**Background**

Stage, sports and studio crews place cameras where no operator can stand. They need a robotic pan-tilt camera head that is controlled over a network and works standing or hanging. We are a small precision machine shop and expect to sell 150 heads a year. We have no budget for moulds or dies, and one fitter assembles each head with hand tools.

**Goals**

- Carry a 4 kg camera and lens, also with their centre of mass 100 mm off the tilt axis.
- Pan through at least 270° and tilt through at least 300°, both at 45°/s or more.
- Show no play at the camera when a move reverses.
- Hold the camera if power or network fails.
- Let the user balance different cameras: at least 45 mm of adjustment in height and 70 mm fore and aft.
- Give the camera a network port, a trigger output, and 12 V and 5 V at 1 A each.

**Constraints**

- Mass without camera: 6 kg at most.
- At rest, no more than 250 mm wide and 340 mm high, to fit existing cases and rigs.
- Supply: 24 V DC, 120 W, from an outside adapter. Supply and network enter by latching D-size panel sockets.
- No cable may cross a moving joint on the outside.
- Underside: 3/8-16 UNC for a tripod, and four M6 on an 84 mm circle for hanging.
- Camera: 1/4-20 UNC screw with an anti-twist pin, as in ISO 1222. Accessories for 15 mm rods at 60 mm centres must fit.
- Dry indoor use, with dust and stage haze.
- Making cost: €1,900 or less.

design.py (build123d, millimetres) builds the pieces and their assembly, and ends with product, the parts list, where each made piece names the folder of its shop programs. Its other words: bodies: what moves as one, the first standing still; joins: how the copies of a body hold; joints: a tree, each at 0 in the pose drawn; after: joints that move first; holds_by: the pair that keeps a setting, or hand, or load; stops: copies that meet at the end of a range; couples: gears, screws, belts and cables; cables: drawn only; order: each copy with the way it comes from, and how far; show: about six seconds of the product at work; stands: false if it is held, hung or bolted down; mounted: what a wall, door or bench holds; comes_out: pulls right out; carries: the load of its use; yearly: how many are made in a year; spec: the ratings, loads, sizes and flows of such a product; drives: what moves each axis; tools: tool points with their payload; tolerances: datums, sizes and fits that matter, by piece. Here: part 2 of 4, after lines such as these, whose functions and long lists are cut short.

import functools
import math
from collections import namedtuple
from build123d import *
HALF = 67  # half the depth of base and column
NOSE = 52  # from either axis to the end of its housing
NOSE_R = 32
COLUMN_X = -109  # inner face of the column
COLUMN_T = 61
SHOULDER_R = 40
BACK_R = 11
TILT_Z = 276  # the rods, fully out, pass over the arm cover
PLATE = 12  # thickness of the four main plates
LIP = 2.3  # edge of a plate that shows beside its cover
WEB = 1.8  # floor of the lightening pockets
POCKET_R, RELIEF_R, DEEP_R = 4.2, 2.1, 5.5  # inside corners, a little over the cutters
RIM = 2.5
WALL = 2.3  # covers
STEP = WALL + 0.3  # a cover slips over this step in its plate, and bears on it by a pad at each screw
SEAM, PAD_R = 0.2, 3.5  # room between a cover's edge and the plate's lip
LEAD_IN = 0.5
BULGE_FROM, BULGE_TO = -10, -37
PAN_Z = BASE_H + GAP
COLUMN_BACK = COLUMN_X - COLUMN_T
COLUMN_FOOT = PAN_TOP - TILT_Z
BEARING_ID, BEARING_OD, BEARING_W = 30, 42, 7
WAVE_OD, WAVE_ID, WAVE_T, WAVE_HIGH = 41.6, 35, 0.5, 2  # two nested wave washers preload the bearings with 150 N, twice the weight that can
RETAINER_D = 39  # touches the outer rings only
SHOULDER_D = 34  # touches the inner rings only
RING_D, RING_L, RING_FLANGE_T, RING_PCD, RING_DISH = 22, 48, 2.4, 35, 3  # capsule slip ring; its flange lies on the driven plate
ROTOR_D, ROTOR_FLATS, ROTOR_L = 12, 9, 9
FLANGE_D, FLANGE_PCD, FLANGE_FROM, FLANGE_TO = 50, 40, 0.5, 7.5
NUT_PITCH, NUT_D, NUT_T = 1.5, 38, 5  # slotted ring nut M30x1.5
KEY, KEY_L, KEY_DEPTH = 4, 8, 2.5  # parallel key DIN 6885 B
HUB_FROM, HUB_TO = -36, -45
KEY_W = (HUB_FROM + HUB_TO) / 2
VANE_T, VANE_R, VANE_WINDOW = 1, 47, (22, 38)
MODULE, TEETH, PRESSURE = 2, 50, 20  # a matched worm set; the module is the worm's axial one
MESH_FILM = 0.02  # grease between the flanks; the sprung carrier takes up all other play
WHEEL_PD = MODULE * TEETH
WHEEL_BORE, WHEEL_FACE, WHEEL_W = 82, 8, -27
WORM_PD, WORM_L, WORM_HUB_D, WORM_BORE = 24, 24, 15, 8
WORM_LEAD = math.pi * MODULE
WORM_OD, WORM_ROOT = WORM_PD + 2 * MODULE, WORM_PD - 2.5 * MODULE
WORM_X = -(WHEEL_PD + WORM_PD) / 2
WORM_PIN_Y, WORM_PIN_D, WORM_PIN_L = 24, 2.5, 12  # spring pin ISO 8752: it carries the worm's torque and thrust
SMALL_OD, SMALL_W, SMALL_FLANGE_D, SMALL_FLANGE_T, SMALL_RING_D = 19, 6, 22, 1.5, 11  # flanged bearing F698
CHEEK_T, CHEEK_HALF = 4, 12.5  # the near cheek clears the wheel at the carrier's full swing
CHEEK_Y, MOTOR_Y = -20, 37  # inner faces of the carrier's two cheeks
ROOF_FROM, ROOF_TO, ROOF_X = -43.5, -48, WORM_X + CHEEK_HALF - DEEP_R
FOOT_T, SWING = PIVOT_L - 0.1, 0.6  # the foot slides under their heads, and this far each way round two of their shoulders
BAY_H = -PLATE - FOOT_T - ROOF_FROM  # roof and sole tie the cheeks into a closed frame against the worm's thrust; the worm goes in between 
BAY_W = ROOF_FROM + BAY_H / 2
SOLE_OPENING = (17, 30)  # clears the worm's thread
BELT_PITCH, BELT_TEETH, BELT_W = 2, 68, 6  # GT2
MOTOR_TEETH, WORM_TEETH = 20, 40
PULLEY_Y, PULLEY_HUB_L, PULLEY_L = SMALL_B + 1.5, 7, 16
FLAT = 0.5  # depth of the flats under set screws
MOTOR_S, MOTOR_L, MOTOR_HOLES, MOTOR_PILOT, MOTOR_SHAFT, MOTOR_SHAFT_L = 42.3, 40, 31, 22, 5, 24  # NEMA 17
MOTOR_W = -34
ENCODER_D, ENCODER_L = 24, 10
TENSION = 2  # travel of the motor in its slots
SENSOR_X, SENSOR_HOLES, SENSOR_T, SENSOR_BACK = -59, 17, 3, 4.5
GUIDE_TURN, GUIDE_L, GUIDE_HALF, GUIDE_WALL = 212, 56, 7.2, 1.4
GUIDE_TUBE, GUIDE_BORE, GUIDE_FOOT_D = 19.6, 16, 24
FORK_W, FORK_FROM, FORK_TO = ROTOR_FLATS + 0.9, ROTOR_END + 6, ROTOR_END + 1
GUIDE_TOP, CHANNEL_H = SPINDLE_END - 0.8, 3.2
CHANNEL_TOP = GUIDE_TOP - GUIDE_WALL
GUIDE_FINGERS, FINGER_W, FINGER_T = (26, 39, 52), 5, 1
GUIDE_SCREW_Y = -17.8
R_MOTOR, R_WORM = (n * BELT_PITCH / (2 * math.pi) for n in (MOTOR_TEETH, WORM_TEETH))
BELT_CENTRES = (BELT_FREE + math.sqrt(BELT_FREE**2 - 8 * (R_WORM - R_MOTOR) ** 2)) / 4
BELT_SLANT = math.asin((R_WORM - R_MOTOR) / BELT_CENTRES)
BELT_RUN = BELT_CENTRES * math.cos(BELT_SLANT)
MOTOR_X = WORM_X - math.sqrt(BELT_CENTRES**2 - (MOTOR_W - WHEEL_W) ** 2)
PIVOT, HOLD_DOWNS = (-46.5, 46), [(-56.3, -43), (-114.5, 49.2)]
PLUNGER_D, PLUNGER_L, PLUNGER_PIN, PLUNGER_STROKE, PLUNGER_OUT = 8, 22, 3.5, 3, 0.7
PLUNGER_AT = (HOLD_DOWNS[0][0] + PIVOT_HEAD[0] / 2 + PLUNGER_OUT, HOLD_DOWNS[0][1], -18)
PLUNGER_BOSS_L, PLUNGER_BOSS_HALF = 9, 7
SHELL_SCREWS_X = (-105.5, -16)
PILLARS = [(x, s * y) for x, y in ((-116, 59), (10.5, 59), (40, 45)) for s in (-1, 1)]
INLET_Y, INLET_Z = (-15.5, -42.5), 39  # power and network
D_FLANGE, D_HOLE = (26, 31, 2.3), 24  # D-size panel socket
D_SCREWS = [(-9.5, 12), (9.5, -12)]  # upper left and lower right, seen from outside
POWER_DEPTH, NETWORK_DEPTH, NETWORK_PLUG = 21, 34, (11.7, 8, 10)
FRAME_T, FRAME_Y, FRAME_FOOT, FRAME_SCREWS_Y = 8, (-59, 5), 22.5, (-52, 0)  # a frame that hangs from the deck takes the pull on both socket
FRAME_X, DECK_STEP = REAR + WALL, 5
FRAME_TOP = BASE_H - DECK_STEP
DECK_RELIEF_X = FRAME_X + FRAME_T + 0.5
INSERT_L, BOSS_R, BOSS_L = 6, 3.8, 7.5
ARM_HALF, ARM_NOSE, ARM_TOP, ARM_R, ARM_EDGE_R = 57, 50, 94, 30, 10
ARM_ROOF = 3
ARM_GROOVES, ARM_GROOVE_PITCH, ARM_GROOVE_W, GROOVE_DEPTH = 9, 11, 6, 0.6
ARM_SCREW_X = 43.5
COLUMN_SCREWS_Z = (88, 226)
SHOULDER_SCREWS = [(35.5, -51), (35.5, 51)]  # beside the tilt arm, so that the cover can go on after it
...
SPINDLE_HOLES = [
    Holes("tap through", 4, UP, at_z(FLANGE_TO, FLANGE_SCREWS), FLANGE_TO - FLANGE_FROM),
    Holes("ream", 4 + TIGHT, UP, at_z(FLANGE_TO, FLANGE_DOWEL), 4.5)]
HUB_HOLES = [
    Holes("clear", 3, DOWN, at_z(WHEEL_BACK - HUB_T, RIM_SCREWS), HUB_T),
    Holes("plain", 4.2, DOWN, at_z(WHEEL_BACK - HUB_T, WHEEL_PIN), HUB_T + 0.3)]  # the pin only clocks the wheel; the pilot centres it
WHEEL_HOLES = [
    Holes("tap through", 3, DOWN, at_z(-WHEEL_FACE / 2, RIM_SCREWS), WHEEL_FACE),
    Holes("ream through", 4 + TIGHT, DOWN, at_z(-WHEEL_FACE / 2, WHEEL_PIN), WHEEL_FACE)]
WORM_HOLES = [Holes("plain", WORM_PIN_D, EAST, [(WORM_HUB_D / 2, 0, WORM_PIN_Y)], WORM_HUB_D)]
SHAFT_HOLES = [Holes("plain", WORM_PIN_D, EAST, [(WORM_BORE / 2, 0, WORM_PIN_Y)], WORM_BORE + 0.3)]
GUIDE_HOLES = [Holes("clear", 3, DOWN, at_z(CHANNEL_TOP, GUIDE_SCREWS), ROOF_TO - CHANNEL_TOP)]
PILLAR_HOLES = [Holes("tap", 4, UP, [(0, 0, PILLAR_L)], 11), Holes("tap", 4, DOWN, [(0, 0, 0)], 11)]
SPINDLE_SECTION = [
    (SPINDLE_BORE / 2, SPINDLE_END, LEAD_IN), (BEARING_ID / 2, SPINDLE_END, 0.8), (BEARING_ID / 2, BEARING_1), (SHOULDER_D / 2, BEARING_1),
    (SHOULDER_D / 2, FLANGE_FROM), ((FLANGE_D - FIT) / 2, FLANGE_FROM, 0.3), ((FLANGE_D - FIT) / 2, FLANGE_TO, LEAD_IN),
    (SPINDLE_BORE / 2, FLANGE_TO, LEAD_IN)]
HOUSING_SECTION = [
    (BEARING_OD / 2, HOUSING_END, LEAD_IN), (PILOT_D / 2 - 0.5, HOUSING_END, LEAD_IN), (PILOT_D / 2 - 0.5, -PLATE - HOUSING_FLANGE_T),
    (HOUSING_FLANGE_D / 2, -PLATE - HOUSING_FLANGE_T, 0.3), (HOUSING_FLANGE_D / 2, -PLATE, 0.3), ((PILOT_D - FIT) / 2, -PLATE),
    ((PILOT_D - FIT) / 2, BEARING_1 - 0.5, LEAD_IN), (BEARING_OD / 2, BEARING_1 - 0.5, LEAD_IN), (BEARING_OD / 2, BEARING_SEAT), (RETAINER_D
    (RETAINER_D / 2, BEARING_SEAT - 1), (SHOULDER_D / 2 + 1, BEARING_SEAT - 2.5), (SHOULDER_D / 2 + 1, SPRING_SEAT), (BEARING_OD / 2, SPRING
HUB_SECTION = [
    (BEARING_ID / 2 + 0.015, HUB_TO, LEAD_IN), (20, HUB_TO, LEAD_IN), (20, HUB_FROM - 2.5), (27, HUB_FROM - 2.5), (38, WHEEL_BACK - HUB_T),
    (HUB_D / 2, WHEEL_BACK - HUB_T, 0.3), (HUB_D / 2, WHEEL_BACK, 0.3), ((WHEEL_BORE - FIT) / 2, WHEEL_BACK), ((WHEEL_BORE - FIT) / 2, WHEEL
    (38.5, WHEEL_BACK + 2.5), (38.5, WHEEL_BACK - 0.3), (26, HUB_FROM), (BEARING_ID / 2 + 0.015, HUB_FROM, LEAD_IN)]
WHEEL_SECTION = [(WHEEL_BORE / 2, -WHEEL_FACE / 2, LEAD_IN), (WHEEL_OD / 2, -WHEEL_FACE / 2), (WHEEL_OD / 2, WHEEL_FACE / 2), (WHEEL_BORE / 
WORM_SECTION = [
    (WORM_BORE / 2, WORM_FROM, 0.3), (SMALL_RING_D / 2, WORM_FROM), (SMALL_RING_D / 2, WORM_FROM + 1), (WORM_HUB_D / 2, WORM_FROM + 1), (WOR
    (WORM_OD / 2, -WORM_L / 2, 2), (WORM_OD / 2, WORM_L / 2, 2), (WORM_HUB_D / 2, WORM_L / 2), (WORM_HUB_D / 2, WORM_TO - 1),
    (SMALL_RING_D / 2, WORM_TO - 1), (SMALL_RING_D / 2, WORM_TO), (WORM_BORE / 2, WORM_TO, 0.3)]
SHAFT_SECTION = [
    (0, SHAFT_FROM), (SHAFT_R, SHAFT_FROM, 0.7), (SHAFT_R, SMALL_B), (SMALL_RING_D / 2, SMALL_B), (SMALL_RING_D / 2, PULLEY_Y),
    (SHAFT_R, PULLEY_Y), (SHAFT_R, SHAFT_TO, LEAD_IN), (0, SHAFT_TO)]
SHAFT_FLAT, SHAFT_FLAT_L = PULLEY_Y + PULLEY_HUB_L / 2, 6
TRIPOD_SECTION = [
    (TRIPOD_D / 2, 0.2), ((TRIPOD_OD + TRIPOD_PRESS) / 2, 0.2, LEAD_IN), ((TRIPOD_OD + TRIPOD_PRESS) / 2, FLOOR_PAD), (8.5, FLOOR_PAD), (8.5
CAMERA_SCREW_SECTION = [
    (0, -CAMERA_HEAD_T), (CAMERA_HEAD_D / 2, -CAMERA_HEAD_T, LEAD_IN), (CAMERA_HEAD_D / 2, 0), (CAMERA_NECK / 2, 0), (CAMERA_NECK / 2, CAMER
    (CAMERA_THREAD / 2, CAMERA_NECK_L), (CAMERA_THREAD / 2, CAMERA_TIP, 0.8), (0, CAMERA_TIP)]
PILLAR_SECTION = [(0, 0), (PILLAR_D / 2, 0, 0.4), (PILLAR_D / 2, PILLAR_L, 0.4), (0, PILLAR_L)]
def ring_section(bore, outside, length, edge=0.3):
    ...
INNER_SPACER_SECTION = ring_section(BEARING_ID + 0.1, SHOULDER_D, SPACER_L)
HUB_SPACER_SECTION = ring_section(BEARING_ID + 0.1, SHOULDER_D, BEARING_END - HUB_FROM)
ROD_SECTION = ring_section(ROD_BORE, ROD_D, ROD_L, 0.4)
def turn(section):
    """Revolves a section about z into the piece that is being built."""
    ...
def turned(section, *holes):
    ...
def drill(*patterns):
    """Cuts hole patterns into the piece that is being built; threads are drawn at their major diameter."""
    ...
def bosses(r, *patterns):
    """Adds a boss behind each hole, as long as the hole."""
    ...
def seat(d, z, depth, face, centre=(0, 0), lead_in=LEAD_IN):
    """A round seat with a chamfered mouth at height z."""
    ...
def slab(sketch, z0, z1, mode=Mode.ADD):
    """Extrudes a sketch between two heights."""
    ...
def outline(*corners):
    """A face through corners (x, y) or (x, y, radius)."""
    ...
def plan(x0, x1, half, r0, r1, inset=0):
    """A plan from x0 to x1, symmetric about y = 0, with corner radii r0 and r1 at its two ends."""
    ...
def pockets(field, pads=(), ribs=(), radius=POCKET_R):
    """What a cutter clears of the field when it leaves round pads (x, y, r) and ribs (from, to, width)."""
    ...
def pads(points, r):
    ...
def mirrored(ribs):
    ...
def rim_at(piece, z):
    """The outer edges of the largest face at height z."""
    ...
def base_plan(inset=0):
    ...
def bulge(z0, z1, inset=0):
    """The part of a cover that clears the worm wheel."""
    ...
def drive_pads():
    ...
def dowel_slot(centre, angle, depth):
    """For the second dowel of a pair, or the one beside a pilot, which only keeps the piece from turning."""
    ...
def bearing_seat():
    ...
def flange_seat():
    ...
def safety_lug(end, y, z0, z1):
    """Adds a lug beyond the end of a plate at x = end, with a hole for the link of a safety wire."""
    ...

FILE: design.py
def make_base_deck():
    ribs = mirrored([((0, 0), PILLARS[5], 4), ((0, 0), (-45, 41), 4), ((-45, 41), (DECK_RELIEF_X, 41), 5), ((-45, 41), (-45, HALF), 4)])
    ribs += [((0, 0), (0, -HALF), 4), ((0, 0), (0, HALF), 4), ((WORM_X, CHEEK_Y - 2), (WORM_X, -41), 8)]
    screws = [(x, s * (HALF - 7)) for x in SHELL_SCREWS_X for s in (-1, 1)] + [(NOSE - 7, 0)]
    round_pads = [*drive_pads(), *pads(PILLARS, 6), *pads(screws, 5.5), *pads(PAN_STOPS, 5)]
    with BuildPart() as deck:
        slab(base_plan(), -LIP, 0)
        chamfer(rim_at(deck, 0), LEAD_IN)
        slab(base_plan(STEP), -DECK_STEP, -LIP)
        slab(plan(DECK_RELIEF_X - STEP, NOSE, HALF, 6, NOSE_R, STEP), -PLATE, -DECK_STEP)
        chamfer(rim_at(deck, -PLATE), 0.3)
        slab(pockets(plan(DECK_RELIEF_X - STEP, NOSE, HALF, 6, NOSE_R, STEP + RIM), round_pads, ribs), -PLATE, -WEB, Mode.SUBTRACT)
        bearing_seat()
        drill(*DECK_HOLES)
    return deck.part


def make_inlet_frame():
    left, right = -FRAME_Y[1], -FRAME_Y[0]
    with BuildPart() as frame:
        slab(outline((left, FRAME_FOOT, 3), (right, FRAME_FOOT, 3), (right, FRAME_TOP), (left, FRAME_TOP)), -FRAME_T, 0)
        for y in INLET_Y:
            seat(D_HOLE, 0, FRAME_T, UP, (-y, INLET_Z), 0.3)
        drill(*FRAME_HOLES)
    return frame.part


def make_pillar():
    return turned(PILLAR_SECTION, *PILLAR_HOLES)


def make_tripod_insert():
    return turned(TRIPOD_SECTION)


# ---------------------------------------------------------------- drive
def make_bearing_housing():
    return turned(HOUSING_SECTION, *HOUSING_HOLES)


def make_inner_spacer():
    return turned(INNER_SPACER_SECTION)


def make_hub_spacer():
    return turned(HUB_SPACER_SECTION)


def make_lead_guide():
    """Open on one side and underneath, so that it goes over leads that have their plugs on."""
    tube, bore, foot, half, low = GUIDE_TUBE / 2, GUIDE_BORE / 2, GUIDE_FOOT_D / 2, GUIDE_HALF + GUIDE_WALL, CHANNEL_TOP - CHANNEL_H
    with BuildPart() as channel:
        slab(plan(foot - 2, GUIDE_L, half, 0, 0), CHANNEL_TOP, GUIDE_TOP)
        turn([(bore + 1, CHANNEL_TOP), (foot, CHANNEL_TOP), (foot, GUIDE_TOP), (tube, GUIDE_TOP), (tube, FORK_FROM, 0.6), (bore, FORK_FROM), (bore, CHANNEL_TOP + 3)])
        with BuildSketch(Plane.XY.offset(FORK_TO)):  # the fork, which takes the rotor's flats
            Circle(bore)
            Rectangle(GUIDE_TUBE, FORK_W, mode=Mode.SUBTRACT)
        extrude(amount=FORK_FROM - FORK_TO)
        with BuildSketch(Plane.YZ):
            Polygon(*[(s * y, z) for s in (1, -1) for y, z in [(FORK_W / 2, CHANNEL_TOP), (FORK_W / 2, FORK_FROM - 0.8), (FORK_W / 2 + 0.8, FORK_FROM)][::s]], align=None)
        extrude(amount=-foot, mode=Mode.SUBTRACT)
        with BuildSketch(Plane.YZ):
            Polygon(*[(s * y, z) for s in (1, -1) for y, z in [(FORK_W / 2, FORK_FROM - 0.8), (FORK_W / 2 + 0.8, FORK_FROM)][::s]], align=None)
        extrude(amount=foot, mode=Mode.SUBTRACT)
        with Locations(*[(GUIDE_L, s * (half - GUIDE_WALL / 2), GUIDE_TOP) for s in (-1, 1)]):
            Box(GUIDE_L - foot + 2, GUIDE_WALL, GUIDE_TOP - low + FINGER_T, align=(Align.MAX, Align.CENTER, Align.MAX))
        with Locations(*[(x, (-1) ** k * (half - 0.8 * GUIDE_HALF), low) for k, x in enumerate(GUIDE_FINGERS)]):  # from each wall in turn
            Box(FINGER_W, 1.6 * GUIDE_HALF, FINGER_T, align=UNDER_Z)
    with BuildPart() as guide:
        add(channel.part, rotation=(0, 0, GUIDE_TURN))
        slab(plan(WORM_X - 9, WORM_X + 20, 4.2, 2, 2).moved(Pos(0, GUIDE_SCREW_Y)), CHANNEL_TOP, ROOF_TO)
        drill(*GUIDE_HOLES)
    return guide.part


def make_spindle():
    with BuildPart() as spindle:
        turn(SPINDLE_SECTION)
        with BuildSketch(Plane.YZ.offset(BEARING_ID / 2 - KEY_DEPTH)):  # the keyway runs out through the thread, for the vane's tab
            with Locations((0, KEY_W + (KEY_L + KEY) / 2 - 10)):
                SlotOverall(20, KEY, rotation=90)
        extrude(amount=KEY, mode=Mode.SUBTRACT)
        drill(*SPINDLE_HOLES)
    return spindle.part


HUB_KEYWAY = BEARING_ID / 2 + KEY - KEY_DEPTH + 0.3


def make_wheel_hub():
    with BuildPart() as hub:
        turn(HUB_SECTION)
        slab(outline((0, -KEY / 2), (HUB_KEYWAY, -KEY / 2), (HUB_KEYWAY, KEY / 2), (0, KEY / 2)), HUB_TO, HUB_FROM, Mode.SUBTRACT)
        drill(*HUB_HOLES)
    return hub.part


def tooth_gap(z):
    """The room that the worm's thread sweeps out of the wheel at height z, about the x axis."""
    radius, pitch = WHEEL_PD / 2, WORM_PD / 2

    def thread(depth, side):
        r = math.hypot(pitch + depth, z)
        return side * (WORM_LEAD / 4 - (r - pitch) * math.tan(math.radians(PRESSURE))) + WORM_LEAD * math.asin(z / r) / (2 * math.pi)

    def flank(depth, side):
        """Where that point of the thread touches the wheel: its normal then runs through the pitch point."""
        y = -depth * 0.002 / (thread(depth + 0.001, side) - thread(depth - 0.001, side))
        return Vector(radius - depth, y).rotate(Axis.Z, math.degrees((thread(depth, side) - y) / radius))

    tip, root = -1.25 * MODULE, math.sqrt((pitch + 1.55 * MODULE) ** 2 - z**2) - pitch
    flanks = [[flank(tip + (root - tip) * k / 4, side) for k in range(5)] for side in (-1, 1)]
    with BuildSketch() as gap:
        with BuildLine():
            for points in flanks:
                Spline(*points)
            for k in (0, -1):
                Line(flanks[0][k], flanks[1][k])
        make_face()
    return Pos(0, 0, z) * gap.sketch.face()


def make_worm_wheel():
    """Throated, so that it touches the worm along a line."""
    with BuildPart() as gap:
        loft([tooth_gap(s * (WHEEL_FACE / 2 + 0.2)) for s in (-1, 0, 1)])
    with BuildPart() as wheel:
        turn(WHEEL_SECTION)
        Torus(-WORM_X, WORM_PD / 2 - MODULE, mode=Mode.SUBTRACT)
        with PolarLocations(0, TEETH):
            add(gap.part, mode=Mode.SUBTRACT)
        drill(*WHEEL_HOLES)
    return wheel.part


def worm_groove_width(r):
    return WORM_LEAD / 2 + MESH_FILM + 2 * (r - WORM_PD / 2) * math.tan(math.radians(PRESSURE))


def make_worm():
    low, high = WORM_ROOT / 2, WORM_OD / 2 + 0.3
    with BuildPart() as groove:  # one turn, right-handed
        with BuildSketch(Plane.XZ):
            Polygon(*[(r, s * worm_groove_width(r) / 2) for r, s in ((low, -1), (high, -1), (high, 1), (low, 1))], align=None)
        sweep(path=Edge.make_helix(WORM_LEAD, WORM_LEAD, WORM_PD / 2), is_frenet=True)
    with BuildPart() as worm:
        turn(WORM_SECTION)
        for lead in range(-3, 3):
            with Locations(Pos(0, 0, (lead + 0.5) * WORM_LEAD) * Rot(0, 0, 180)):
                add(groove.part, mode=Mode.SUBTRACT)
        drill(*WORM_HOLES)
    return worm.part


def make_worm_shaft():
    with BuildPart() as shaft:
        turn(SHAFT_SECTION)
        with Locations((WORM_BORE / 2 - FLAT + 1, 0, SHAFT_FLAT)):
            Box(2, WORM_BORE, SHAFT_FLAT_L, mode=Mode.SUBTRACT)
        drill(*SHAFT_HOLES)
    return shaft.part


def make_home_vane():
    with BuildSketch() as openings:
        Circle(VANE_WINDOW[1])
        Circle(VANE_WINDOW[0], mode=Mode.SUBTRACT)
        with Locations((3, 6)):
            Rectangle(VANE_R, VANE_R, align=Align.MIN, mode=Mode.INTERSECT)
        fillet(openings.vertices(), 3)
        mirror(about=Plane.YZ)
    with BuildPart() as vane:
        with BuildSketch() as blank:
            Circle(VANE_R)
            with Locations((0, -VANE_R)):  # a half moon tells the switch on which side of home the axis stands
                Rectangle(3 * VANE_R, 2 * VANE_R, mode=Mode.SUBTRACT)
            Circle(NUT_D / 2)
            fillet([v for v in blank.vertices() if abs(v.Y) < 1e-6], 2)
            Circle(BEARING_ID / 2 + 0.15, mode=Mode.SUBTRACT)
            with Locations((BEARING_ID / 2, 0)):
                Rectangle(3.6, KEY - 0.3)
            add(openings.sketch, mode=Mode.SUBTRACT)
        extrude(amount=VANE_T)
    return vane.part


MOTOR_SCREWS = [(a * MOTOR_HOLES / 2, b * MOTOR_HOLES / 2) for a in (-1, 1) for b in (-1, 1)]


def make_worm_carrier():
    left, right, far = WORM_X - CHEEK_HALF, WORM_X + CHEEK_HALF, MOTOR_X - MOTOR_S / 2
    wall_out, cheek_out, foot = MOTOR_Y + CHEEK_T, CHEEK_Y - CHEEK_T, -PLATE - FOOT_T
    with BuildPart() as carrier:
        slab(outline((far, MOTOR_Y), (right, MOTOR_Y), (right, wall_out), (far, wall_out)), ROOF_TO, -PLATE)
        slab(outline((far, MOTOR_Y), (left, MOTOR_Y), (left, wall_out), (far, wall_out)), MOTOR_W - 20, ROOF_TO)
        slab(outline((left, cheek_out), (right, cheek_out), (right, CHEEK_Y), (left, CHEEK_Y)), ROOF_TO, -PLATE)
        with BuildSketch(Plane.XY.offset(ROOF_TO)):
            with Locations((WORM_X, (CHEEK_Y + MOTOR_Y) / 2)):
                Rectangle(2 * CHEEK_HALF, MOTOR_Y - CHEEK_Y)
                with GridLocations(2 * CHEEK_HALF, 0, 2, 1):
                    SlotOverall(MOTOR_Y - CHEEK_Y, 2 * DEEP_R, rotation=90, mode=Mode.SUBTRACT)
        extrude(amount=foot - ROOF_TO)
        with BuildSketch() as sole:
            add(outline((left, CHEEK_Y), (right, CHEEK_Y), (right, MOTOR_Y, DEEP_R), (right + 6, MOTOR_Y), (right, wall_out), (left, wall_out)))
            with Locations((left, MOTOR_Y - DEEP_R)):  # a relief leaves the motor's seat flat
                Circle(DEEP_R, mode=Mode.SUBTRACT)
            with Locations((WORM_X, 0)):
                RectangleRounded(*SOLE_OPENING, DEEP_R, mode=Mode.SUBTRACT)
        slab(sole.sketch, foot, -PLATE)
        with BuildSketch(Plane.YZ.offset(left)):  # the worm's bay
            with Locations(((CHEEK_Y + MOTOR_Y) / 2, BAY_W)):
                RectangleRounded(MOTOR_Y - CHEEK_Y, BAY_H, POCKET_R)
        extrude(amount=right - left, mode=Mode.SUBTRACT)
        boss = [(x, y) for x in (PLUNGER_AT[0], PLUNGER_AT[0] + PLUNGER_BOSS_L) for y in (PLUNGER_AT[1] - PLUNGER_BOSS_HALF, PLUNGER_AT[1] + PLUNGER_BOSS_HALF)]
        slab(outline((left, CHEEK_Y), (left, boss[0][1], 3), boss[2], boss[3], (right, CHEEK_Y, DEEP_R), (right, CHEEK_Y + CHEEK_T)), foot, -PLATE)
        slab(outline(boss[0], boss[2], boss[3], boss[1]), PLUNGER_AT[2] - PLUNGER_BOSS_HALF, foot)
        (x, y), toe = PIVOT, HOLD_DOWNS[1][1] + 4.8
        slab(outline((far, MOTOR_Y), (x + 6.5, MOTOR_Y, 3), (x + 6.5, y + 6, 3), (x - 5.5, y + 6, 3), (x - 5.5, wall_out, DEEP_R),
                     (far + 11, wall_out, DEEP_R), (far + 11, toe, 3), (far, toe, 3)), foot, -PLATE)
        with BuildSketch(Plane(MOTOR)):  # slots, to tension the belt
            SlotCenterToCenter(TENSION, MOTOR_PILOT + 0.2)
            with Locations(*MOTOR_SCREWS):
                SlotCenterToCenter(TENSION, CLEARANCE[3])
        extrude(amount=CHEEK_T, mode=Mode.SUBTRACT)
        drill(*CARRIER_HOLES)
    return carrier.part


# ---------------------------------------------------------------- pan body
def pan_plan(inset, side):
    """The pan plate: the foot of the column, which ends at x = side, and the arm inside its cover."""
    back, half, arm = COLUMN_BACK + inset, HALF - inset, ARM_HALF - STEP
    near = [(back, -half, BACK_R - inset), (side, -half), (side, -arm), (ARM_NOSE - STEP, -arm, ARM_R - STEP)]
    return outline(*near, *[(c[0], -c[1], *c[2:]) for c in reversed(near)])


def make_pan_plate():
    edge = ARM_HALF - STEP
    ribs = mirrored([((0, 0), (-22, edge), 5), ((0, 0), (32, 42), 4), ((COLUMN_X, edge - 4), (-15, edge - 4), 8),
                     ((FOOT_X, FOOT_SCREW_Y), (FOOT_X, HALF), 15), ((FOOT_X, GUSSET_Y), (-151, GUSSET_Y), GUSSET_T + 1)])
    ribs += [((FOOT_X, -HALF), (FOOT_X, HALF), 5)]
    clips = [(x, s * (edge - 6)) for x in clip_screws(ARM_CLIPS_X) for s in (-1, 1)]
    round_pads = [(0, 0, FLANGE_D / 2 + 3.5), *pads(MAIN_PADS, 3.7), *pads(SWITCH_PADS, 4), (ARM_SCREW_X, 0, 5.5), *pads(clips, 5.5)]
    with BuildSketch() as field:
        add(pan_plan(STEP, COLUMN_X))
        offset(amount=-RIM)
    with BuildPart() as plate:
        slab(pan_plan(0, COLUMN_X), 0, LIP)
        fillet([e for e in rim_at(plate, 0) if e.center().X < COLUMN_X - 1], FOOT_EDGE_R)
        slab(pan_plan(STEP, COLUMN_X), LIP, PLATE)
        with Locations((COLUMN_X - LIP / 2, 0, LIP)):  # continues the lip of the column plate
            Box(LIP, 2 * HALF, PLATE - LIP, align=ON_Z)
        for x, y, z in ((COLUMN_X + RELIEF_R, edge, 0), (COLUMN_X - LIP - RELIEF_R, HALF - STEP, LIP)):  # reliefs for the corners of the covers
            with Locations((x, y, z), (x, -y, z)):
                Cylinder(RELIEF_R, PLATE, align=ON_Z, mode=Mode.SUBTRACT)
        slab(pockets(field.sketch, round_pads, ribs), WEB, PLATE, Mode.SUBTRACT)
        dowel_slot((FOOT_X, FOOT_DOWEL_Y), 90, PLATE)
        flange_seat()
        drill(*PAN_PLATE_HOLES)
    return plate.part


def arm_body(inset, top):
    with BuildPart() as body:
        slab(plan(COLUMN_X - inset, ARM_NOSE, ARM_HALF, 0, ARM_R, inset), 0, top)
        fillet([e for e in rim_at(body, top) if e.center().X > COLUMN_X + 1], ARM_EDGE_R - inset)
    return body.part


ARM_GROOVES_Y = [(k - ARM_GROOVES // 2) * ARM_GROOVE_PITCH for k in range(ARM_GROOVES)]


def make_arm_cover():
    with BuildPart() as hollow:
        add(arm_body(WALL, ARM_H - ARM_ROOF))
        with Locations((ARM_SCREW_X, 0, PLATE)):  # leaves a boss for the nose screw
            Cylinder(5, ARM_H, align=ON_Z, mode=Mode.SUBTRACT)
    with BuildPart() as cover:
        add(arm_body(0, ARM_H))
        add(hollow.part, mode=Mode.SUBTRACT)
        with BuildSketch(Plane.XY.offset(ARM_H)):
            for y in ARM_GROOVES_Y:  # they run out into the rounded nose
                with Locations(((COLUMN_X + ARM_NOSE) / 2, y)):
                    Rectangle(ARM_NOSE - COLUMN_X + 2, ARM_GROOVE_W)
        extrude(amount=-GROOVE_DEPTH, mode=Mode.SUBTRACT)
        split(bisect_by=Plane.YZ.offset(COLUMN_X + STEP - WALL))
        bosses(PAD_R, *ARM_COVER_HOLES[1:])
        drill(*ARM_COVER_HOLES)
    return cover.part


def column_plan(foot, inset=0):
    return plan(foot - inset, NOSE, HALF, 0, SHOULDER_R, inset)


def make_column_plate():
    foot = COLUMN_FOOT
    ribs = mirrored([((0, 0), SHOULDER_SCREWS[1], 4), ((0, 0), (-45, FOOT_SCREW_Y), 5), ((-45, FOOT_SCREW_Y), (foot, FOOT_SCREW_Y), 5), ((0, 0), (0, HALF), 4),
                     ((foot, FOOT_SCREW_Y + 5), (foot + 12, FOOT_SCREW_Y + 5), 22), ((foot, GUSSET_Y), (GUSSET_SCREW_Z - TILT_Z + 2, GUSSET_Y), 14)])
    ribs += [((WORM_X, CHEEK_Y - 2), (WORM_X, -FOOT_SCREW_Y), 8), ((foot + WINDOW_H, -HALF), (foot + WINDOW_H, HALF), 8)]
    screws = [(COLUMN_SCREWS_Z[1] - TILT_Z, s * (HALF - 7)) for s in (-1, 1)]
    round_pads = [*drive_pads(), *pads(SHOULDER_SCREWS, 6), *pads(screws, 5.5), *pads(TILT_STOPS, 4.5)]
    with BuildPart() as plate:
        slab(column_plan(foot), -LIP, 0)
        chamfer([e for e in rim_at(plate, 0) if e.center().X > foot + 1], LEAD_IN)
        slab(column_plan(foot, STEP), -PLATE, -LIP)
        slab(pockets(column_plan(foot + WINDOW_H, STEP + RIM), round_pads, ribs), -PLATE, -WEB, Mode.SUBTRACT)
        slab(plan(foot - 5, foot + WINDOW_H, WINDOW_HALF, 0, POCKET_R), -PLATE, 0, Mode.SUBTRACT)
        with BuildSketch(Plane.XY.offset(-PLATE)):  # lets the lamp's lead through a rib
            with Locations((-31, 28.5)):
                SlotCenterToCenter(12, 2 * POCKET_R, rotation=45)
        extrude(amount=5, mode=Mode.SUBTRACT)
        bearing_seat()
        drill(*COLUMN_PLATE_HOLES)
    return plate.part


def column_body(inset, foot):
    with BuildPart() as body:
        slab(column_plan(foot, inset), inset - COLUMN_T, -LIP - SEAM)
        fillet([e for e in rim_at(body, inset - COLUMN_T) if e.center().X > foot + 1], BACK_R - inset)
    return body.part


def make_column_cover():
    foot = PAN_Z + LIP + SEAM - TILT_Z
    with BuildPart() as posts:
        with Locations(*at_z(-PLATE, SHOULDER_SCREWS)):
            Cylinder(4.5, 14, align=UNDER_Z)
        for x, y in SHOULDER_SCREWS:  # tied to the shoulder
            with Locations(Location((x, y, -PLATE), (0, 0, math.copysign(45, y)))):
                Box(5, 7, 14, align=(Align.MIN, Align.CENTER, Align.MAX))
    with BuildPart() as cover:
        add(column_body(0, foot))
        add(bulge(BULGE_TO, BULGE_FROM))
        add(column_body(WALL, foot), mode=Mode.SUBTRACT)
        add(bulge(BULGE_TO + 1.7, BULGE_FROM - 1.7, WALL), mode=Mode.SUBTRACT)
        add(posts.part)
        bosses(PAD_R, *COLUMN_COVER_HOLES[:2])
        bosses(BOSS_R, COLUMN_COVER_HOLES[2])
        drill(*COLUMN_COVER_HOLES)
    return cover.part


def make_gusset():
    side = outline((0, 0), (GUSSET_L, 0), (GUSSET_L, GUSSET_TOE, 4), (GUSSET_TOE, GUSSET_H, 4), (0, GUSSET_H))
    with BuildPart() as gusset:
        slab(side, -GUSSET_T / 2, GUSSET_T / 2)
        drill(*GUSSET_HOLES)
    return gusset.part


# ---------------------------------------------------------------- tilt arm
def box_plan(inset=0):
    return plan(BOX_FROM, NOSE, TILT_HALF, max(BOX_R, inset + 2.2 * bool(inset)), max(BOX_R, inset + 2.2 * bool(inset)), inset)


def make_tilt_arm():
    inside = plan(BOX_FROM + BOX_WALL, NOSE - BOX_ROOF, TILT_HALF - BOX_WALL, 0, 0)
    corners = [((x, y), (x, math.copysign(TILT_HALF, y)), 9) for x, y in LID_SCREWS]
    posts = [((x, y), (x + math.copysign(10, x), y), 7) for x, y in PORT_POSTS]
    rail_pads = [((x, -15.3), (x, 15.3), 10) for x, _ in RAIL_DOWELS]
    with BuildPart() as arm:
        slab(plan(TILT_END, NOSE, TILT_HALF, BOX_R, BOX_R), 0, TILT_T)
        slab(box_plan(), TILT_T, BOX_T - LID_LIP)
        with BuildSketch(Plane.YZ.offset(TILT_END)) as edges:  # the long edges next to the column are rounded
            with Locations((-TILT_HALF, 0), (TILT_HALF, 0)):
                Rectangle(2 * TILT_EDGE_R, 2 * TILT_EDGE_R)
            with Locations((TILT_EDGE_R - TILT_HALF, TILT_EDGE_R), (TILT_HALF - TILT_EDGE_R, TILT_EDGE_R)):
                Circle(TILT_EDGE_R, mode=Mode.SUBTRACT)
        extrude(amount=NOSE - TILT_END, mode=Mode.SUBTRACT)
        slab(box_plan(BOX_LIP), LID_SEAT, BOX_T, Mode.SUBTRACT)
        slab(pockets(inside, (), corners, 3.2), PORT_Z - BOARD_T, LID_SEAT, Mode.SUBTRACT)
        slab(pockets(inside, (), corners + posts, 3.2), PLATE, LID_SEAT, Mode.SUBTRACT)
        slab(pockets(inside, [(0, 0, FLANGE_D / 2 + 2.5)], corners + posts, 3.2), BOX_FLOOR, PLATE, Mode.SUBTRACT)
        slab(outline((-13, 30), (40, 30), (40, TILT_HALF - PORT_WALL, 2.2), (-13, TILT_HALF - PORT_WALL, 2.2)), LID_SEAT - PORT_RELIEF, BOX_T, Mode.SUBTRACT)  # the port board reaches the wall
        slab(pockets(plan(TILT_END + 3, BOX_FROM - 3.5, 31.5, 0, 0), (), rail_pads, 3.2), WEB, TILT_T, Mode.SUBTRACT)
        with BuildSketch(Plane.XZ.offset(-TILT_HALF)):
            with Locations((RJ45_X, PORT_Z - BOARD_T - RJ45[2] / 2)):
                RectangleRounded(RJ45[0] + 0.5, RJ45[2] + 0.5, 1.1)
            with Locations((USB_X, PORT_Z - BOARD_T - USB[2] / 2)):
                SlotOverall(USB[0] + 0.5, USB[2] + 0.5)
        extrude(amount=BOX_WALL, mode=Mode.SUBTRACT)
        flange_seat()
        safety_lug(TILT_END, TILT_LUG_Y, TILT_LUG_FROM, TILT_T)
        drill(*TILT_ARM_HOLES)
    return arm.part

def make_box_lid():
    with BuildPart() as lid:
        slab(box_plan(), LID_T - LID_LIP, LID_T)
        chamfer(rim_at(lid, LID_T), 0.8)
        slab(box_plan(BOX_LIP + 0.1), 0, LID_T - LID_LIP)
        chamfer(rim_at(lid, 0), 0.3)
        slab(pockets(box_plan(BOX_LIP + 1.6), pads(LID_SCREWS, 4.6), radius=3.2), 0, LID_T - LID_SKIN, Mode.SUBTRACT)
        with BuildSketch(Plane.XY.offset(LID_T)):
            with Locations((BOX_MID, 0)):
                with GridLocations(0, LID_GROOVE_PITCH, 1, LID_GROOVES):
                    RectangleRounded(LID_GROOVE_L, LID_GROOVE_W, 1.6)
        extrude(amount=-GROOVE_DEPTH, mode=Mode.SUBTRACT)
        drill(*LID_HOLES)
    return lid.part


def make_rail():
    channel = RAIL_HALF - RAIL_LIP
    with BuildPart() as rail:
        slab(plan(TILT_END, RAIL_TOP, RAIL_HALF, 2, 4), 0, RAIL_T)
        with BuildSketch(Plane.YZ.offset(TILT_END)):
            for s in (-1, 1):
                corners = [(RAIL_HALF - DOVETAIL_W, RAIL_NECK), (RAIL_HALF - DOVETAIL_W, 0), (RAIL_HALF, 0), (RAIL_HALF, DOVETAIL_H)]
                Polygon(*[(s * y, z) for y, z in corners[::s]], align=None)
            with Locations((0, RAIL_FLOOR)):
                Rectangle(2 * RAIL_BAND_HALF, 2 * (RAIL_FLOOR - RAIL_BAND))
            with Locations((0, RAIL_FLOOR + RAIL_T)):
                RectangleRounded(2 * channel, 2 * RAIL_T, RAIL_R)
        extrude(amount=RAIL_TOP - TILT_END, mode=Mode.SUBTRACT)
        dowel_slot(RAIL_DOWELS[1], 0, 2.5)
        drill(*RAIL_HOLES)
    return rail.part


def make_carriage():
    with BuildPart() as carriage:
        Box(CARRIAGE_H, 2 * CARRIAGE_HALF, CARRIAGE_T, align=ON_Z)
        chamfer(carriage.edges().filter_by(Axis.Y).group_by(Axis.Z)[-1], 1)
        slab(plan(-1, CARRIAGE_H / 2 - 3, CARRIAGE_POCKET, POCKET_R, POCKET_R), 0, CARRIAGE_T - 3, Mode.SUBTRACT)
        dowel_slot((BRACKET_LEVEL, BRACKET_DOWEL_Y), 90, CARRIAGE_T)
        drill(*CARRIAGE_HOLES)
    return carriage.part


HOOK_ROOT = RAIL_T - DOVETAIL_H - (CARRIAGE_HALF - RAIL_HALF) * FLANK  # where the flank's plane meets the end of the carriage


def jaw(relief, holes):
    """A jaw that hooks behind the rail's dovetail; with a relief it rocks on a heel."""
    land = HOOK_LAND if relief else HOOK_REACH
    heel = [(HEEL - CARRIAGE_T, 0), (HEEL - CARRIAGE_T, relief), (HOOK_ROOT - 3, relief)] if relief else [(HOOK_ROOT - 3, 0)]
    root = [(HOOK_ROOT - 3, 1), (HOOK_ROOT, 1), (HOOK_ROOT, 0)]  # undercut for the point of the cutter
    hook = [(HOOK_ROOT + land * FLANK, -land), *([(HOOK_TOOTH, -land), (HOOK_TOOTH, -HOOK_REACH)] if relief else []), (JAW_HOOK, -HOOK_REACH)]
    with BuildPart() as piece:
        with BuildSketch(Plane.YZ):
            Polygon((-CARRIAGE_T, JAW_T), (-CARRIAGE_T, 0), *heel, *root, *hook, (JAW_HOOK, JAW_T), align=None)
        extrude(amount=CARRIAGE_H / 2, both=True)
        corners = [(s * CARRIAGE_H / 2, y, JAW_R) for s, y in ((-1, -CARRIAGE_T), (1, -CARRIAGE_T), (1, JAW_HOOK), (-1, JAW_HOOK))]
        slab(outline(*corners), -HOOK_REACH, JAW_T, Mode.INTERSECT)
        fillet(rim_at(piece, JAW_T), JAW_EDGE_R)
        drill(*holes)
    return piece.part


def make_fixed_jaw():
    return jaw(0, FIXED_JAW_HOLES)


def make_clamp_jaw():
    return jaw(JAW_GAP, CLAMP_JAW_HOLES)


# ---------------------------------------------------------------- camera platform
def symmetric(*near):
    return outline(*near, *[(c[0], -c[1], *c[2:]) for c in reversed(near)])


def rod_slits():
    with Locations((0, 0, 0)):
        Box(ROD_CENTRES, 2 * BRACKET_HALF + 0.2, SLIT, mode=Mode.SUBTRACT)


def make_bracket():
    flange, wing, (step, shoulder) = BRACKET_FROM + BRACKET_FLANGE, CARRIAGE_HALF - 0.5, BRACKET_SHOULDER
    body = symmetric((BRACKET_FROM, -wing), (flange, -wing), (flange, -shoulder, DEEP_R), (step, -shoulder, 3), (step, -BRACKET_HALF, DEEP_R), (BRACKET_TO, -BRACKET_HALF, 3))
    with BuildPart() as bracket:
        slab(body, BRACKET_BOTTOM, BRACKET_TOP)
        chamfer([e for z in (BRACKET_BOTTOM, BRACKET_TOP) for e in rim_at(bracket, z) if e.center().X > BRACKET_FROM + 0.1], LEAD_IN)
        slab(symmetric((BRACKET_FROM, -wing), (flange, -wing), (step - 6, -shoulder, DEEP_R), (step - 3, -shoulder)), *BRACKET_RIB)
        slab(plan(-BRACKET_NOTCH, BRACKET_NOTCH, BRACKET_HALF, 0, 0), -SLIT / 2, BRACKET_TOP, Mode.SUBTRACT)
        rod_slits()
        for x0, x1, top in ((BRACKET_FROM + 8.5, -40.5, BRACKET_TOP - 2.5), (-12.5, 12.5, -3.5)):  # pockets underneath
            slab(plan(x0, x1, BRACKET_HALF - 3.5, POCKET_R, POCKET_R), BRACKET_BOTTOM, top, Mode.SUBTRACT)
        drill(*BRACKET_HOLES)
    return bracket.part


def make_camera_plate():
    under, ribs, rib_end = CAMERA_TOP - CAMERA_T, CAMERA_TOP - CAMERA_RIB_T, 5 - CAMERA_L
    side = lambda end, r: outline((-CAMERA_HALF, 0, 4), (-CAMERA_HALF, end, r), (CAMERA_HALF, end, r), (CAMERA_HALF, 0, 4))
    with BuildSketch() as channel:
        add(outline((-CHANNEL_HALF, -CAMERA_L - 10), (CHANNEL_HALF, -CAMERA_L - 10), (CHANNEL_HALF, -BLOCK_L, DEEP_R), (-CHANNEL_HALF, -BLOCK_L, DEEP_R)))
        with Locations((0, CAMERA_SCREW_Y)):  # room for a coin on the camera screw
            Circle(SCALLOP_R)
    with BuildPart() as plate:
        slab(side(-CAMERA_L, 6), under, CAMERA_TOP)
        chamfer(rim_at(plate, CAMERA_TOP), LEAD_IN)
        slab(side(rib_end, 5), ribs, under)
        slab(side(-BLOCK_L, 2), BLOCK_BOTTOM, ribs)
        chamfer(rim_at(plate, BLOCK_BOTTOM), 0.8)
        slab(channel.sketch, BLOCK_BOTTOM, ribs, Mode.SUBTRACT)
        slab(pockets(channel.sketch, pads([(s * CAMERA_PIN_X, CAMERA_SCREW_Y) for s in (-1, 1)], CAMERA_LUG_R)), ribs, under, Mode.SUBTRACT)
        slab(outline((-BLOCK_GAP, 0), (-BLOCK_GAP, -BLOCK_L), (BLOCK_GAP, -BLOCK_L), (BLOCK_GAP, 0)), BLOCK_BOTTOM, SLIT / 2, Mode.SUBTRACT)
        rod_slits()
        with BuildSketch(Plane.XY.offset(CAMERA_TOP)):
            with GridLocations(2 * BLOCK_GAP, 0, 2, 1):
                Rectangle(4.5, 2 * CAMERA_L + 2)
        extrude(amount=-LEAD_IN, mode=Mode.SUBTRACT)
        for width, depth in ((CAMERA_SLOT_W, CAMERA_T - CAMERA_LEDGE), (CAMERA_NECK_SLOT, CAMERA_T)):
            with BuildSketch(Plane.XY.offset(CAMERA_TOP)):
                with Locations((0, (CAMERA_SLOT_END + CAMERA_SCREW_Y) / 2)):
                    SlotCenterToCenter(CAMERA_SCREW_Y - CAMERA_SLOT_END, width, rotation=90)
            extrude(amount=-depth, mode=Mode.SUBTRACT)
        with BuildSketch(Plane.XY.offset(ribs)):  # pockets over the rods
            with Locations((0, (rib_end - BLOCK_L) / 2)):
                with GridLocations(CAMERA_HALF + CHANNEL_HALF, 0, 2, 1):
                    RectangleRounded(CAMERA_HALF - CHANNEL_HALF - 6, -rib_end - BLOCK_L - 6, POCKET_R)
        extrude(amount=CAMERA_RIB_T - 3, mode=Mode.SUBTRACT)
        drill(*CAMERA_HOLES)
    return plate.part


def make_camera_screw():
    with BuildPart() as screw:
        turn(CAMERA_SCREW_SECTION)
        with Locations((0, 0, -CAMERA_HEAD_T)):
            Box(COIN_SLOT[0], CAMERA_HEAD_D, COIN_SLOT[1], align=ON_Z, mode=Mode.SUBTRACT)
    return screw.part


def make_rod():
    return turned(ROD_SECTION)


CLIP_HOLES = [Holes("counterbore", 3, UP, [(x, 0, CLIP_H) for x in clip_screws([0])], CLIP_H, CLIP_H - CLIP_FLOOR)]


def make_cable_clip():
    with BuildPart() as clip:
        with BuildSketch():
            RectangleRounded(CLIP_L, CLIP_W, 3.5)
            with Locations((0, 6.5), (0, -6.5)):
                Circle(5, mode=Mode.SUBTRACT)
        extrude(amount=CLIP_H)
        with BuildSketch(Plane.XZ):
            for s in (-1, 1):
                Polygon((s * 10, CLIP_H), (s * CLIP_L / 2, CLIP_H), (s * CLIP_L / 2, 3.5), align=None)
            with Locations((0, 1.5)):  # arch for a cable tie
                SlotOverall(9, 6, rotation=90)
        extrude(amount=CLIP_W, both=True, mode=Mode.SUBTRACT)
        drill(*CLIP_HOLES)
    return clip.part


# ---------------------------------------------------------------- boards
def rectangle(size):
    return [(a * size[0] / 2, b * size[1] / 2) for a, b in ((-1, -1), (1, -1), (1, 1), (-1, 1))]


BOARD_R = 1


def rounded(corners):
    return outline(*[(*c, BOARD_R) for c in corners])


def window(low, high):
    return [low, (high[0], low[1]), high, (low[0], high[1])]


def board(corners, holes, *more, windows=()):
    with BuildPart() as piece:
        slab(rounded(corners), 0, BOARD_T)
        for ends in windows:
            slab(rounded(window(*ends)), 0, BOARD_T, Mode.SUBTRACT)
        drill(Holes("plain", 3.2, UP, at_z(BOARD_T, holes), BOARD_T), *more)
    return piece.part


def make_main_board():
    return board(rectangle(MAIN), MAIN_HOLES)


def make_inlet_board():
    inlet = INLET_SOCKETS["in"]
    pins = [(inlet.x, inlet.y + s * SERIES[inlet.series].pitch / 2, BOARD_T) for s in (-1, 1)]
    return board(rectangle(INLET), INLET_HOLES, Holes("plain", INLET_PIN_HOLE, UP, pins, BOARD_T))


def make_port_board():
    pegs = [Holes("plain", d, UP, [(TILT_HALF - back, RJ45_X + s * span / 2, BOARD_T) for s in (-1, 1)], BOARD_T) for d, back, span in RJ45_PEGS]
    return board(PORT_OUTLINE, PORT_HOLES, *pegs, windows=PORT_WINDOWS)


# ---------------------------------------------------------------- bought parts
HEX_KEY = {2.5: 1.5, 3: 2, 4: 2.5, 5: 3, 6: 4}


def socketed(section, key, top, depth):
    with BuildPart() as screw:
        turn(section)
        with BuildSketch(Plane.XY.offset(top)):
            RegularPolygon(key / 2, 6, major_radius=False)
        extrude(amount=-depth, mode=Mode.SUBTRACT)
    return screw.part


def shank(d, length):
    return [(0, -length), (d / 2, -length, 0.12 * d)]


def cap_screw(d, length):
    head = {3: 5.5, 4: 7, 5: 8.5}[d] / 2
    return socketed([*shank(d, length), (d / 2, 0), (head, 0), (head, d, d / 10), (0, d)], {3: 2.5, 4: 3, 5: 4}[d], d, 0.55 * d)


def sunk_screw(d, length):
    return socketed([*shank(d, length), (d / 2, (1 - SINK) * d / 2), (SINK * d / 2, 0), (0, 0)], HEX_KEY[d], 0, 0.44 * d)


def button_screw(d, length):
    head, high = {2.5: (STOP_HEAD_D, 1.4), 3: (5.7, 1.65), 4: (7.6, 2.2)}[d]
    crown = [(head / 2, 0), (head / 2, 0.15 * high), (0.45 * head, 0.45 * high), (0.35 * head, 0.8 * high), (0.22 * head, high), (0, high)]
    return socketed([*shank(d, length), (d / 2, 0), *crown], HEX_KEY[d], high, 0.6 * high)


def set_screw(d, length):
    return socketed([*shank(d, length), (d / 2, 0), (0, 0)], d / 2, 0, 1.5)


def dowel(d, length):
    return turned([(0, 0), (d / 2, 0, d / 10), (d / 2, length, d / 10), (0, length)])


def heat_insert(d, length):
    return turned([(d / 2, -length), (d / 2 + 0.5, -length), (d / 2 + 0.5, 0), (d / 2, 0)])


def hex_nut(d, flats, high):
    with BuildPart() as nut:
        with BuildSketch():
            RegularPolygon(flats / 2, 6, major_radius=False)
            Circle(d / 2, mode=Mode.SUBTRACT)
        extrude(amount=high)
    return nut.part


def washer(bore, outside, thickness):
    return turned([(bore / 2, 0), (outside / 2, 0), (outside / 2, thickness), (bore / 2, thickness)])


def shoulder_screw(d, length, thread, reach, head):
    """The shoulder's end lies on z = 0."""
    r, top = d / 2 - 0.01, length + head[1]
    return socketed([*shank(thread, reach), (thread / 2, 0), (r, 0), (r, length), (head[0] / 2, length), (head[0] / 2, top, 0.3), (0, top)], d / 2, top, head[1] / 2)


def make_wave_washer():
    def edge(radius):
        wave, turns = (WAVE_HIGH - WAVE_T) / 2, [math.radians(10 * k) for k in range(36)]
        return Edge.make_spline([(radius * math.cos(a), radius * math.sin(a), wave + wave * math.cos(3 * a)) for a in turns], periodic=True)

    with BuildPart() as spring:
        extrude(Face.make_surface_from_curves(edge(WAVE_ID / 2), edge(WAVE_OD / 2)), amount=WAVE_T, dir=UP)
    return spring.part


def make_worm_pin():
    r, wall = WORM_PIN_D / 2, WORM_PIN_D / 5
    with BuildPart() as pin:
        turn([(r - wall, -WORM_PIN_L), (r, -WORM_PIN_L, wall / 2), (r, 0, wall / 2), (r - wall, 0)])
        with Locations((0, -r, 0)):
            Box(0.3, WORM_PIN_D, WORM_PIN_L, align=UNDER_Z, mode=Mode.SUBTRACT)
    return pin.part


PLUNGER_LIP = 1.2


def make_plunger_body():
    """The nose lies on z = 0; the key goes in at the far end."""
    r, pin = PLUNGER_D / 2, PLUNGER_PIN / 2
    with BuildPart() as body:
        turn([(0, -PLUNGER_L), (r, -PLUNGER_L, 0.8), (r, 0, 0.8), (pin + 0.05, 0), (pin + 0.05, -PLUNGER_LIP), (pin + 0.65, -PLUNGER_LIP), (pin + 0.65, -16.6), (0, -16.6)])
        with BuildSketch(Plane.XY.offset(-PLUNGER_L)):
            RegularPolygon(1.25, 6, major_radius=False)
        extrude(amount=2.5, mode=Mode.SUBTRACT)
    return body.part


def make_plunger_pin():
    """It stands out of the nose by its whole stroke."""
    r, collar = PLUNGER_PIN / 2, -PLUNGER_LIP - 1.62
    with BuildPart() as pin:
        turn([(0, collar), (r + 0.56, collar), (r + 0.56, -PLUNGER_LIP), (r, -PLUNGER_LIP), (r, PLUNGER_STROKE), (0, PLUNGER_STROKE)])
        fillet(rim_at(pin, PLUNGER_STROKE), 0.42 * PLUNGER_PIN)
    return pin.part


RING_EARS = Holes("clear", 3, UP, at_z(RING_FLANGE_T, RING_SCREWS), RING_FLANGE_T)


def make_slip_ring_case():
    """The underside of its flange lies on z = 0."""
    with BuildPart() as case:
        with BuildSketch():
            Circle(RING_D / 2 + 3)
            with PolarLocations(RING_PCD / 4, 3):
                SlotCenterToCenter(RING_PCD / 2, 9)
        extrude(amount=RING_FLANGE_T)
        turn([(ROTOR_D / 2 + 0.05, -RING_L), (RING_D / 2, -RING_L, 1), (RING_D / 2, 0), (0, 0), (0, 8 - RING_L), (ROTOR_D / 2 + 0.05, 8 - RING_L)])
        seat(10, RING_FLANGE_T, RING_DISH, UP, lead_in=2)
        drill(RING_EARS)
    return case.part


def make_slip_ring_rotor():
    with BuildPart() as rotor:
        turn([(0, -RING_L - ROTOR_L), (ROTOR_D / 2, -RING_L - ROTOR_L, 0.5), (ROTOR_D / 2, 7.95 - RING_L), (0, 7.95 - RING_L)])
        with Locations(*[(0, s * (ROTOR_FLATS + 3) / 2, -RING_L - 1) for s in (-1, 1)]):
            Box(ROTOR_D, 3, ROTOR_L, align=UNDER_Z, mode=Mode.SUBTRACT)
    return rotor.part


def make_lock_nut():
    with BuildPart() as nut:
        turn([(BEARING_ID / 2, 0), (NUT_D / 2, 0, 0.5), (NUT_D / 2, NUT_T, 0.5), (BEARING_ID / 2, NUT_T)])
        with PolarLocations(NUT_D / 2, 6):
            Box(3.6, 4, NUT_T, align=ON_Z, mode=Mode.SUBTRACT)
    return nut.part


def make_key():
    with BuildPart() as key:
        Box(KEY_L, KEY, KEY, align=ON_Z)
    return key.part


def make_bearing_inner():
    return turned(ring_section(BEARING_ID, SHOULDER_D + 0.2, BEARING_W, 0.4))


def make_bearing_outer():
    """The outer ring with its seals."""
    seal, land = SHOULDER_D / 2 + 0.15, RETAINER_D / 2 - 0.6
    return turned([(seal, 0.4), (land, 0.4), (land, 0), (BEARING_OD / 2, 0, 0.4), (BEARING_OD / 2, BEARING_W, 0.4), (land, BEARING_W), (land, BEARING_W - 0.4), (seal, BEARING_W - 0.4)])


def make_worm_bearing_inner():
    return turned(ring_section(WORM_BORE, SMALL_RING_D + 0.5, SMALL_W, 0.4))


def make_worm_bearing_outer():
    """The outer ring with its shields; the flange lies at z = 0."""
    seal, land = SMALL_RING_D / 2 + 0.3, SMALL_OD / 2 - 1.3
    return turned([(seal, 0.3), (land, 0.3), (land, 0), (SMALL_FLANGE_D / 2, 0), (SMALL_FLANGE_D / 2, SMALL_FLANGE_T), (SMALL_OD / 2, SMALL_FLANGE_T),
                   (SMALL_OD / 2, SMALL_W, 0.3), (land, SMALL_W), (land, SMALL_W - 0.3), (seal, SMALL_W - 0.3)])


def make_motor():
    with BuildPart() as motor:
        for top, high, corner in ((0, 8, 3.5), (-8, MOTOR_L - 17, 6), (9 - MOTOR_L, 9, 3.5)):
            with BuildSketch(Plane.XY.offset(top)) as section:
                Rectangle(MOTOR_S, MOTOR_S)
                chamfer(section.vertices(), corner)
            extrude(amount=-high)
        Cylinder(MOTOR_PILOT / 2, 2, align=ON_Z)
        drill(Holes("plain", 3, UP, at_z(0, MOTOR_SCREWS), 4.5), Holes("plain", MOTOR_SHAFT + 0.1, UP, [(0, 0, 2)], 10))
    return motor.part


def make_motor_shaft():
    with BuildPart() as shaft:
        turn([(0, -7), (MOTOR_SHAFT / 2, -7), (MOTOR_SHAFT / 2, MOTOR_SHAFT_L, 0.3), (0, MOTOR_SHAFT_L)])
        with Locations((MOTOR_SHAFT / 2 - FLAT + 1, 0, MOTOR_SHAFT_L)):
            Box(2, MOTOR_SHAFT, 15, align=UNDER_Z, mode=Mode.SUBTRACT)
    return shaft.part


def make_motor_encoder():
    return turned([(0, -MOTOR_L - ENCODER_L), (ENCODER_D / 2, -MOTOR_L - ENCODER_L, 1), (ENCODER_D / 2, -MOTOR_L), (0, -MOTOR_L)])


BELT_LAND, BELT_BACK, BELT_TOOTH = 0.254, 0.376, [(-0.55, 0), (-0.4, 0.45), (-0.18, 0.68), (0.18, 0.68), (0.4, 0.45), (0.55, 0)]


def pulley(teeth, bore, hub, flange, screw, phase):
    r = teeth * BELT_PITCH / (2 * math.pi) - BELT_LAND
    with BuildPart() as piece:
        with BuildSketch(Plane.XY.offset(PULLEY_HUB_L + 1)):
            Circle(r)
            with PolarLocations(r, teeth, phase):
                Polygon((0.3, 0.7), (-0.75, 0.45), (-0.75, -0.45), (0.3, -0.7), align=None, mode=Mode.SUBTRACT)
        extrude(amount=PULLEY_L - PULLEY_HUB_L - 2)
        Cylinder(hub / 2, PULLEY_HUB_L, align=ON_Z)
        with Locations((0, 0, PULLEY_HUB_L), (0, 0, PULLEY_L - 1)):
            Cylinder(flange / 2, 1, align=ON_Z)
        Cylinder(bore / 2, PULLEY_L, align=ON_Z, mode=Mode.SUBTRACT)
        drill(*[Holes("plain", screw, (x, y, 0), [(x * hub / 2, y * hub / 2, PULLEY_HUB_L / 2)], hub / 2) for x, y in ((1, 0), (0, 1))])
    return piece.part


def make_worm_pulley():
    return pulley(WORM_TEETH, WORM_BORE, 18, 28, 4, BELT_TURN + 90 - math.degrees(BELT_SLANT))


def make_motor_pulley():
    return pulley(MOTOR_TEETH, MOTOR_SHAFT, 16, 16, 3, BELT_TURN + 90 + math.degrees(BELT_RUN / R_MOTOR - BELT_SLANT))


def belt_point(s, h):
    """The point s along the belt from the top of the worm's pulley, h outside the pitch line."""
    a, s = BELT_SLANT, s % (BELT_PITCH * BELT_TEETH)
    wrap = R_MOTOR * (math.pi - 2 * a)
    if s < BELT_RUN:
        return (R_WORM + h) * math.sin(a) + s * math.cos(a), (R_WORM + h) * math.cos(a) - s * math.sin(a)
    if s < BELT_RUN + wrap:
        t = math.pi / 2 - a - (s - BELT_RUN) / R_MOTOR
        return BELT_CENTRES + (R_MOTOR + h) * math.cos(t), (R_MOTOR + h) * math.sin(t)
    if (s := s - BELT_RUN - wrap) < BELT_RUN:
        return BELT_CENTRES + (R_MOTOR + h) * math.sin(a) - s * math.cos(a), -(R_MOTOR + h) * math.cos(a) - s * math.sin(a)
    t = a - math.pi / 2 - (s - BELT_RUN) / R_WORM
    return (R_WORM + h) * math.cos(t), (R_WORM + h) * math.sin(t)


def make_belt():
    with BuildPart() as belt:
        with BuildSketch():
            Polygon(*[belt_point(-k * BELT_PITCH / 2, BELT_BACK) for k in range(2 * BELT_TEETH)], align=None)
            Polygon(*[belt_point(-k * BELT_PITCH - s, -BELT_LAND - h) for k in range(BELT_TEETH) for s, h in BELT_TOOTH], align=None, mode=Mode.SUBTRACT)
        extrude(amount=BELT_W / 2, both=True)
    return belt.part


SENSOR_HOLE = Holes("clear", 3, DOWN, [(0, s * SENSOR_HOLES / 2, -SENSOR_T) for s in (-1, 1)], SENSOR_T)


def make_home_switch():
    """A Hall vane switch, which grease and dust do not blind; its flange lies on z = 0."""
    front, middle = ROOF_X - SENSOR_X + 0.3, HUB_TO - VANE_T / 2 - ROOF_TO
    with BuildPart() as switch:
        slab(plan(-SENSOR_BACK, front + 2, 12.5, 2, 2), -SENSOR_T, 0)
        slab(plan(front, front + 13.5, 3.5, 0, 0), middle - 6, middle + 6)
        slab(plan(front + 4.2, front + 14, 4, 0, 0), middle - 2.5, middle + 2.5, Mode.SUBTRACT)
        drill(SENSOR_HOLE)
    return switch.part


def make_stop_buffer():
    return turned([(1.85, 0), (4, 0), (4, 8), (1.85, 8)])


D_HOLES = Holes("sink", 3, UP, at_z(D_FLANGE[2], D_SCREWS), D_FLANGE[2])


def inlet_socket(network):
    """The network socket is a feed-through, with the plug of its inner lead in its back."""
    depth = NETWORK_DEPTH if network else POWER_DEPTH
    with BuildPart() as socket:
        with BuildSketch():
            RectangleRounded(*D_FLANGE[:2], 3.4)
        extrude(amount=D_FLANGE[2])
        turn([(0, -depth), (D_HOLE / 2 - 0.2, -depth, 1), (D_HOLE / 2 - 0.2, 0), (11, 0), (11, 5.7, 0.6), (0, 5.7)])
        if network:
            with Locations((0, 0, -depth)):
                Box(*NETWORK_PLUG, align=UNDER_Z)
        with BuildSketch(Plane.XY.offset(5.7)):
            Circle(9.6)
            if network:
                Rectangle(15, 12, mode=Mode.SUBTRACT)
                Rectangle(11.8, 8)
            else:
                Circle(7.9, mode=Mode.SUBTRACT)
                with Locations((0, 0), *circle_of(8, 5, 90)):
                    Circle(0.7)
        extrude(amount=-14, mode=Mode.SUBTRACT)
        with BuildSketch(Plane.YZ):  # the latch
            Polygon((11.3, 2), (12.1, 2), (12.1, 6.9), (17.5, 6.9), (17.5, 7.7), (11.3, 7.7), align=None)
        extrude(amount=4, both=True)
        drill(D_HOLES)
    return socket.part


def make_rj45():
    """The mouth looks along +x; the latch lies next to the board."""
    width, length, high = RJ45
    with BuildPart() as socket:
        with BuildSketch(Plane.YZ):
            with Locations((0, high / 2)):
                RectangleRounded(width, high, 0.9)
        extrude(amount=-length)
        with BuildSketch(Plane.YZ):
            for across, z0, z1 in ((11.9, 4.6, 11.6), (6.3, 2.8, 4.6), (4, 1, 2.8)):
                with Locations((0, (z0 + z1) / 2)):
                    Rectangle(across, z1 - z0)
        extrude(amount=-14, mode=Mode.SUBTRACT)
        with Locations(*[(-8, (k - 3.5) * 1.02, 11.1) for k in range(8)]):
            Box(10, 0.45, 1)
        with Locations(*[(0, s * 5.6, 2.4) for s in (-1, 1)]):  # the windows of its two lamps
            Box(0.6, 2.8, 2.2, mode=Mode.SUBTRACT)
    return socket.part


def make_usb_socket():
    width, length, high = USB
    with BuildPart() as socket:
        with BuildSketch(Plane.YZ):
            with Locations((0, high / 2)):
                SlotOverall(width, high)
        extrude(amount=-length)
        with BuildSketch(Plane.YZ):
            with Locations((0, high / 2)):
                SlotOverall(width - 0.6, high - 0.7)
                Rectangle(6.7, 0.7, mode=Mode.SUBTRACT)
        extrude(amount=1 - length, mode=Mode.SUBTRACT)
    return socket.part


TRIGGER_L, OUTLET_L = 11, 12
TOGGLE_CASE, TOGGLE_BUSH, TOGGLE_LEVER, TOGGLE_LUGS = (13.2, 7.9, 9.7), 9, 10.5, 4.2


def make_trigger_jack():
    return turned([(0, -TRIGGER_L), (2.6, -TRIGGER_L), (2.6, -5), (3, -5), (3, 0), (4.1, 0), (4.1, 1.5, 0.4), (2.5, 1.5), (2.5, 2.5), (1.3, 2.5, 0.3), (1.3, -9), (0, -9)])
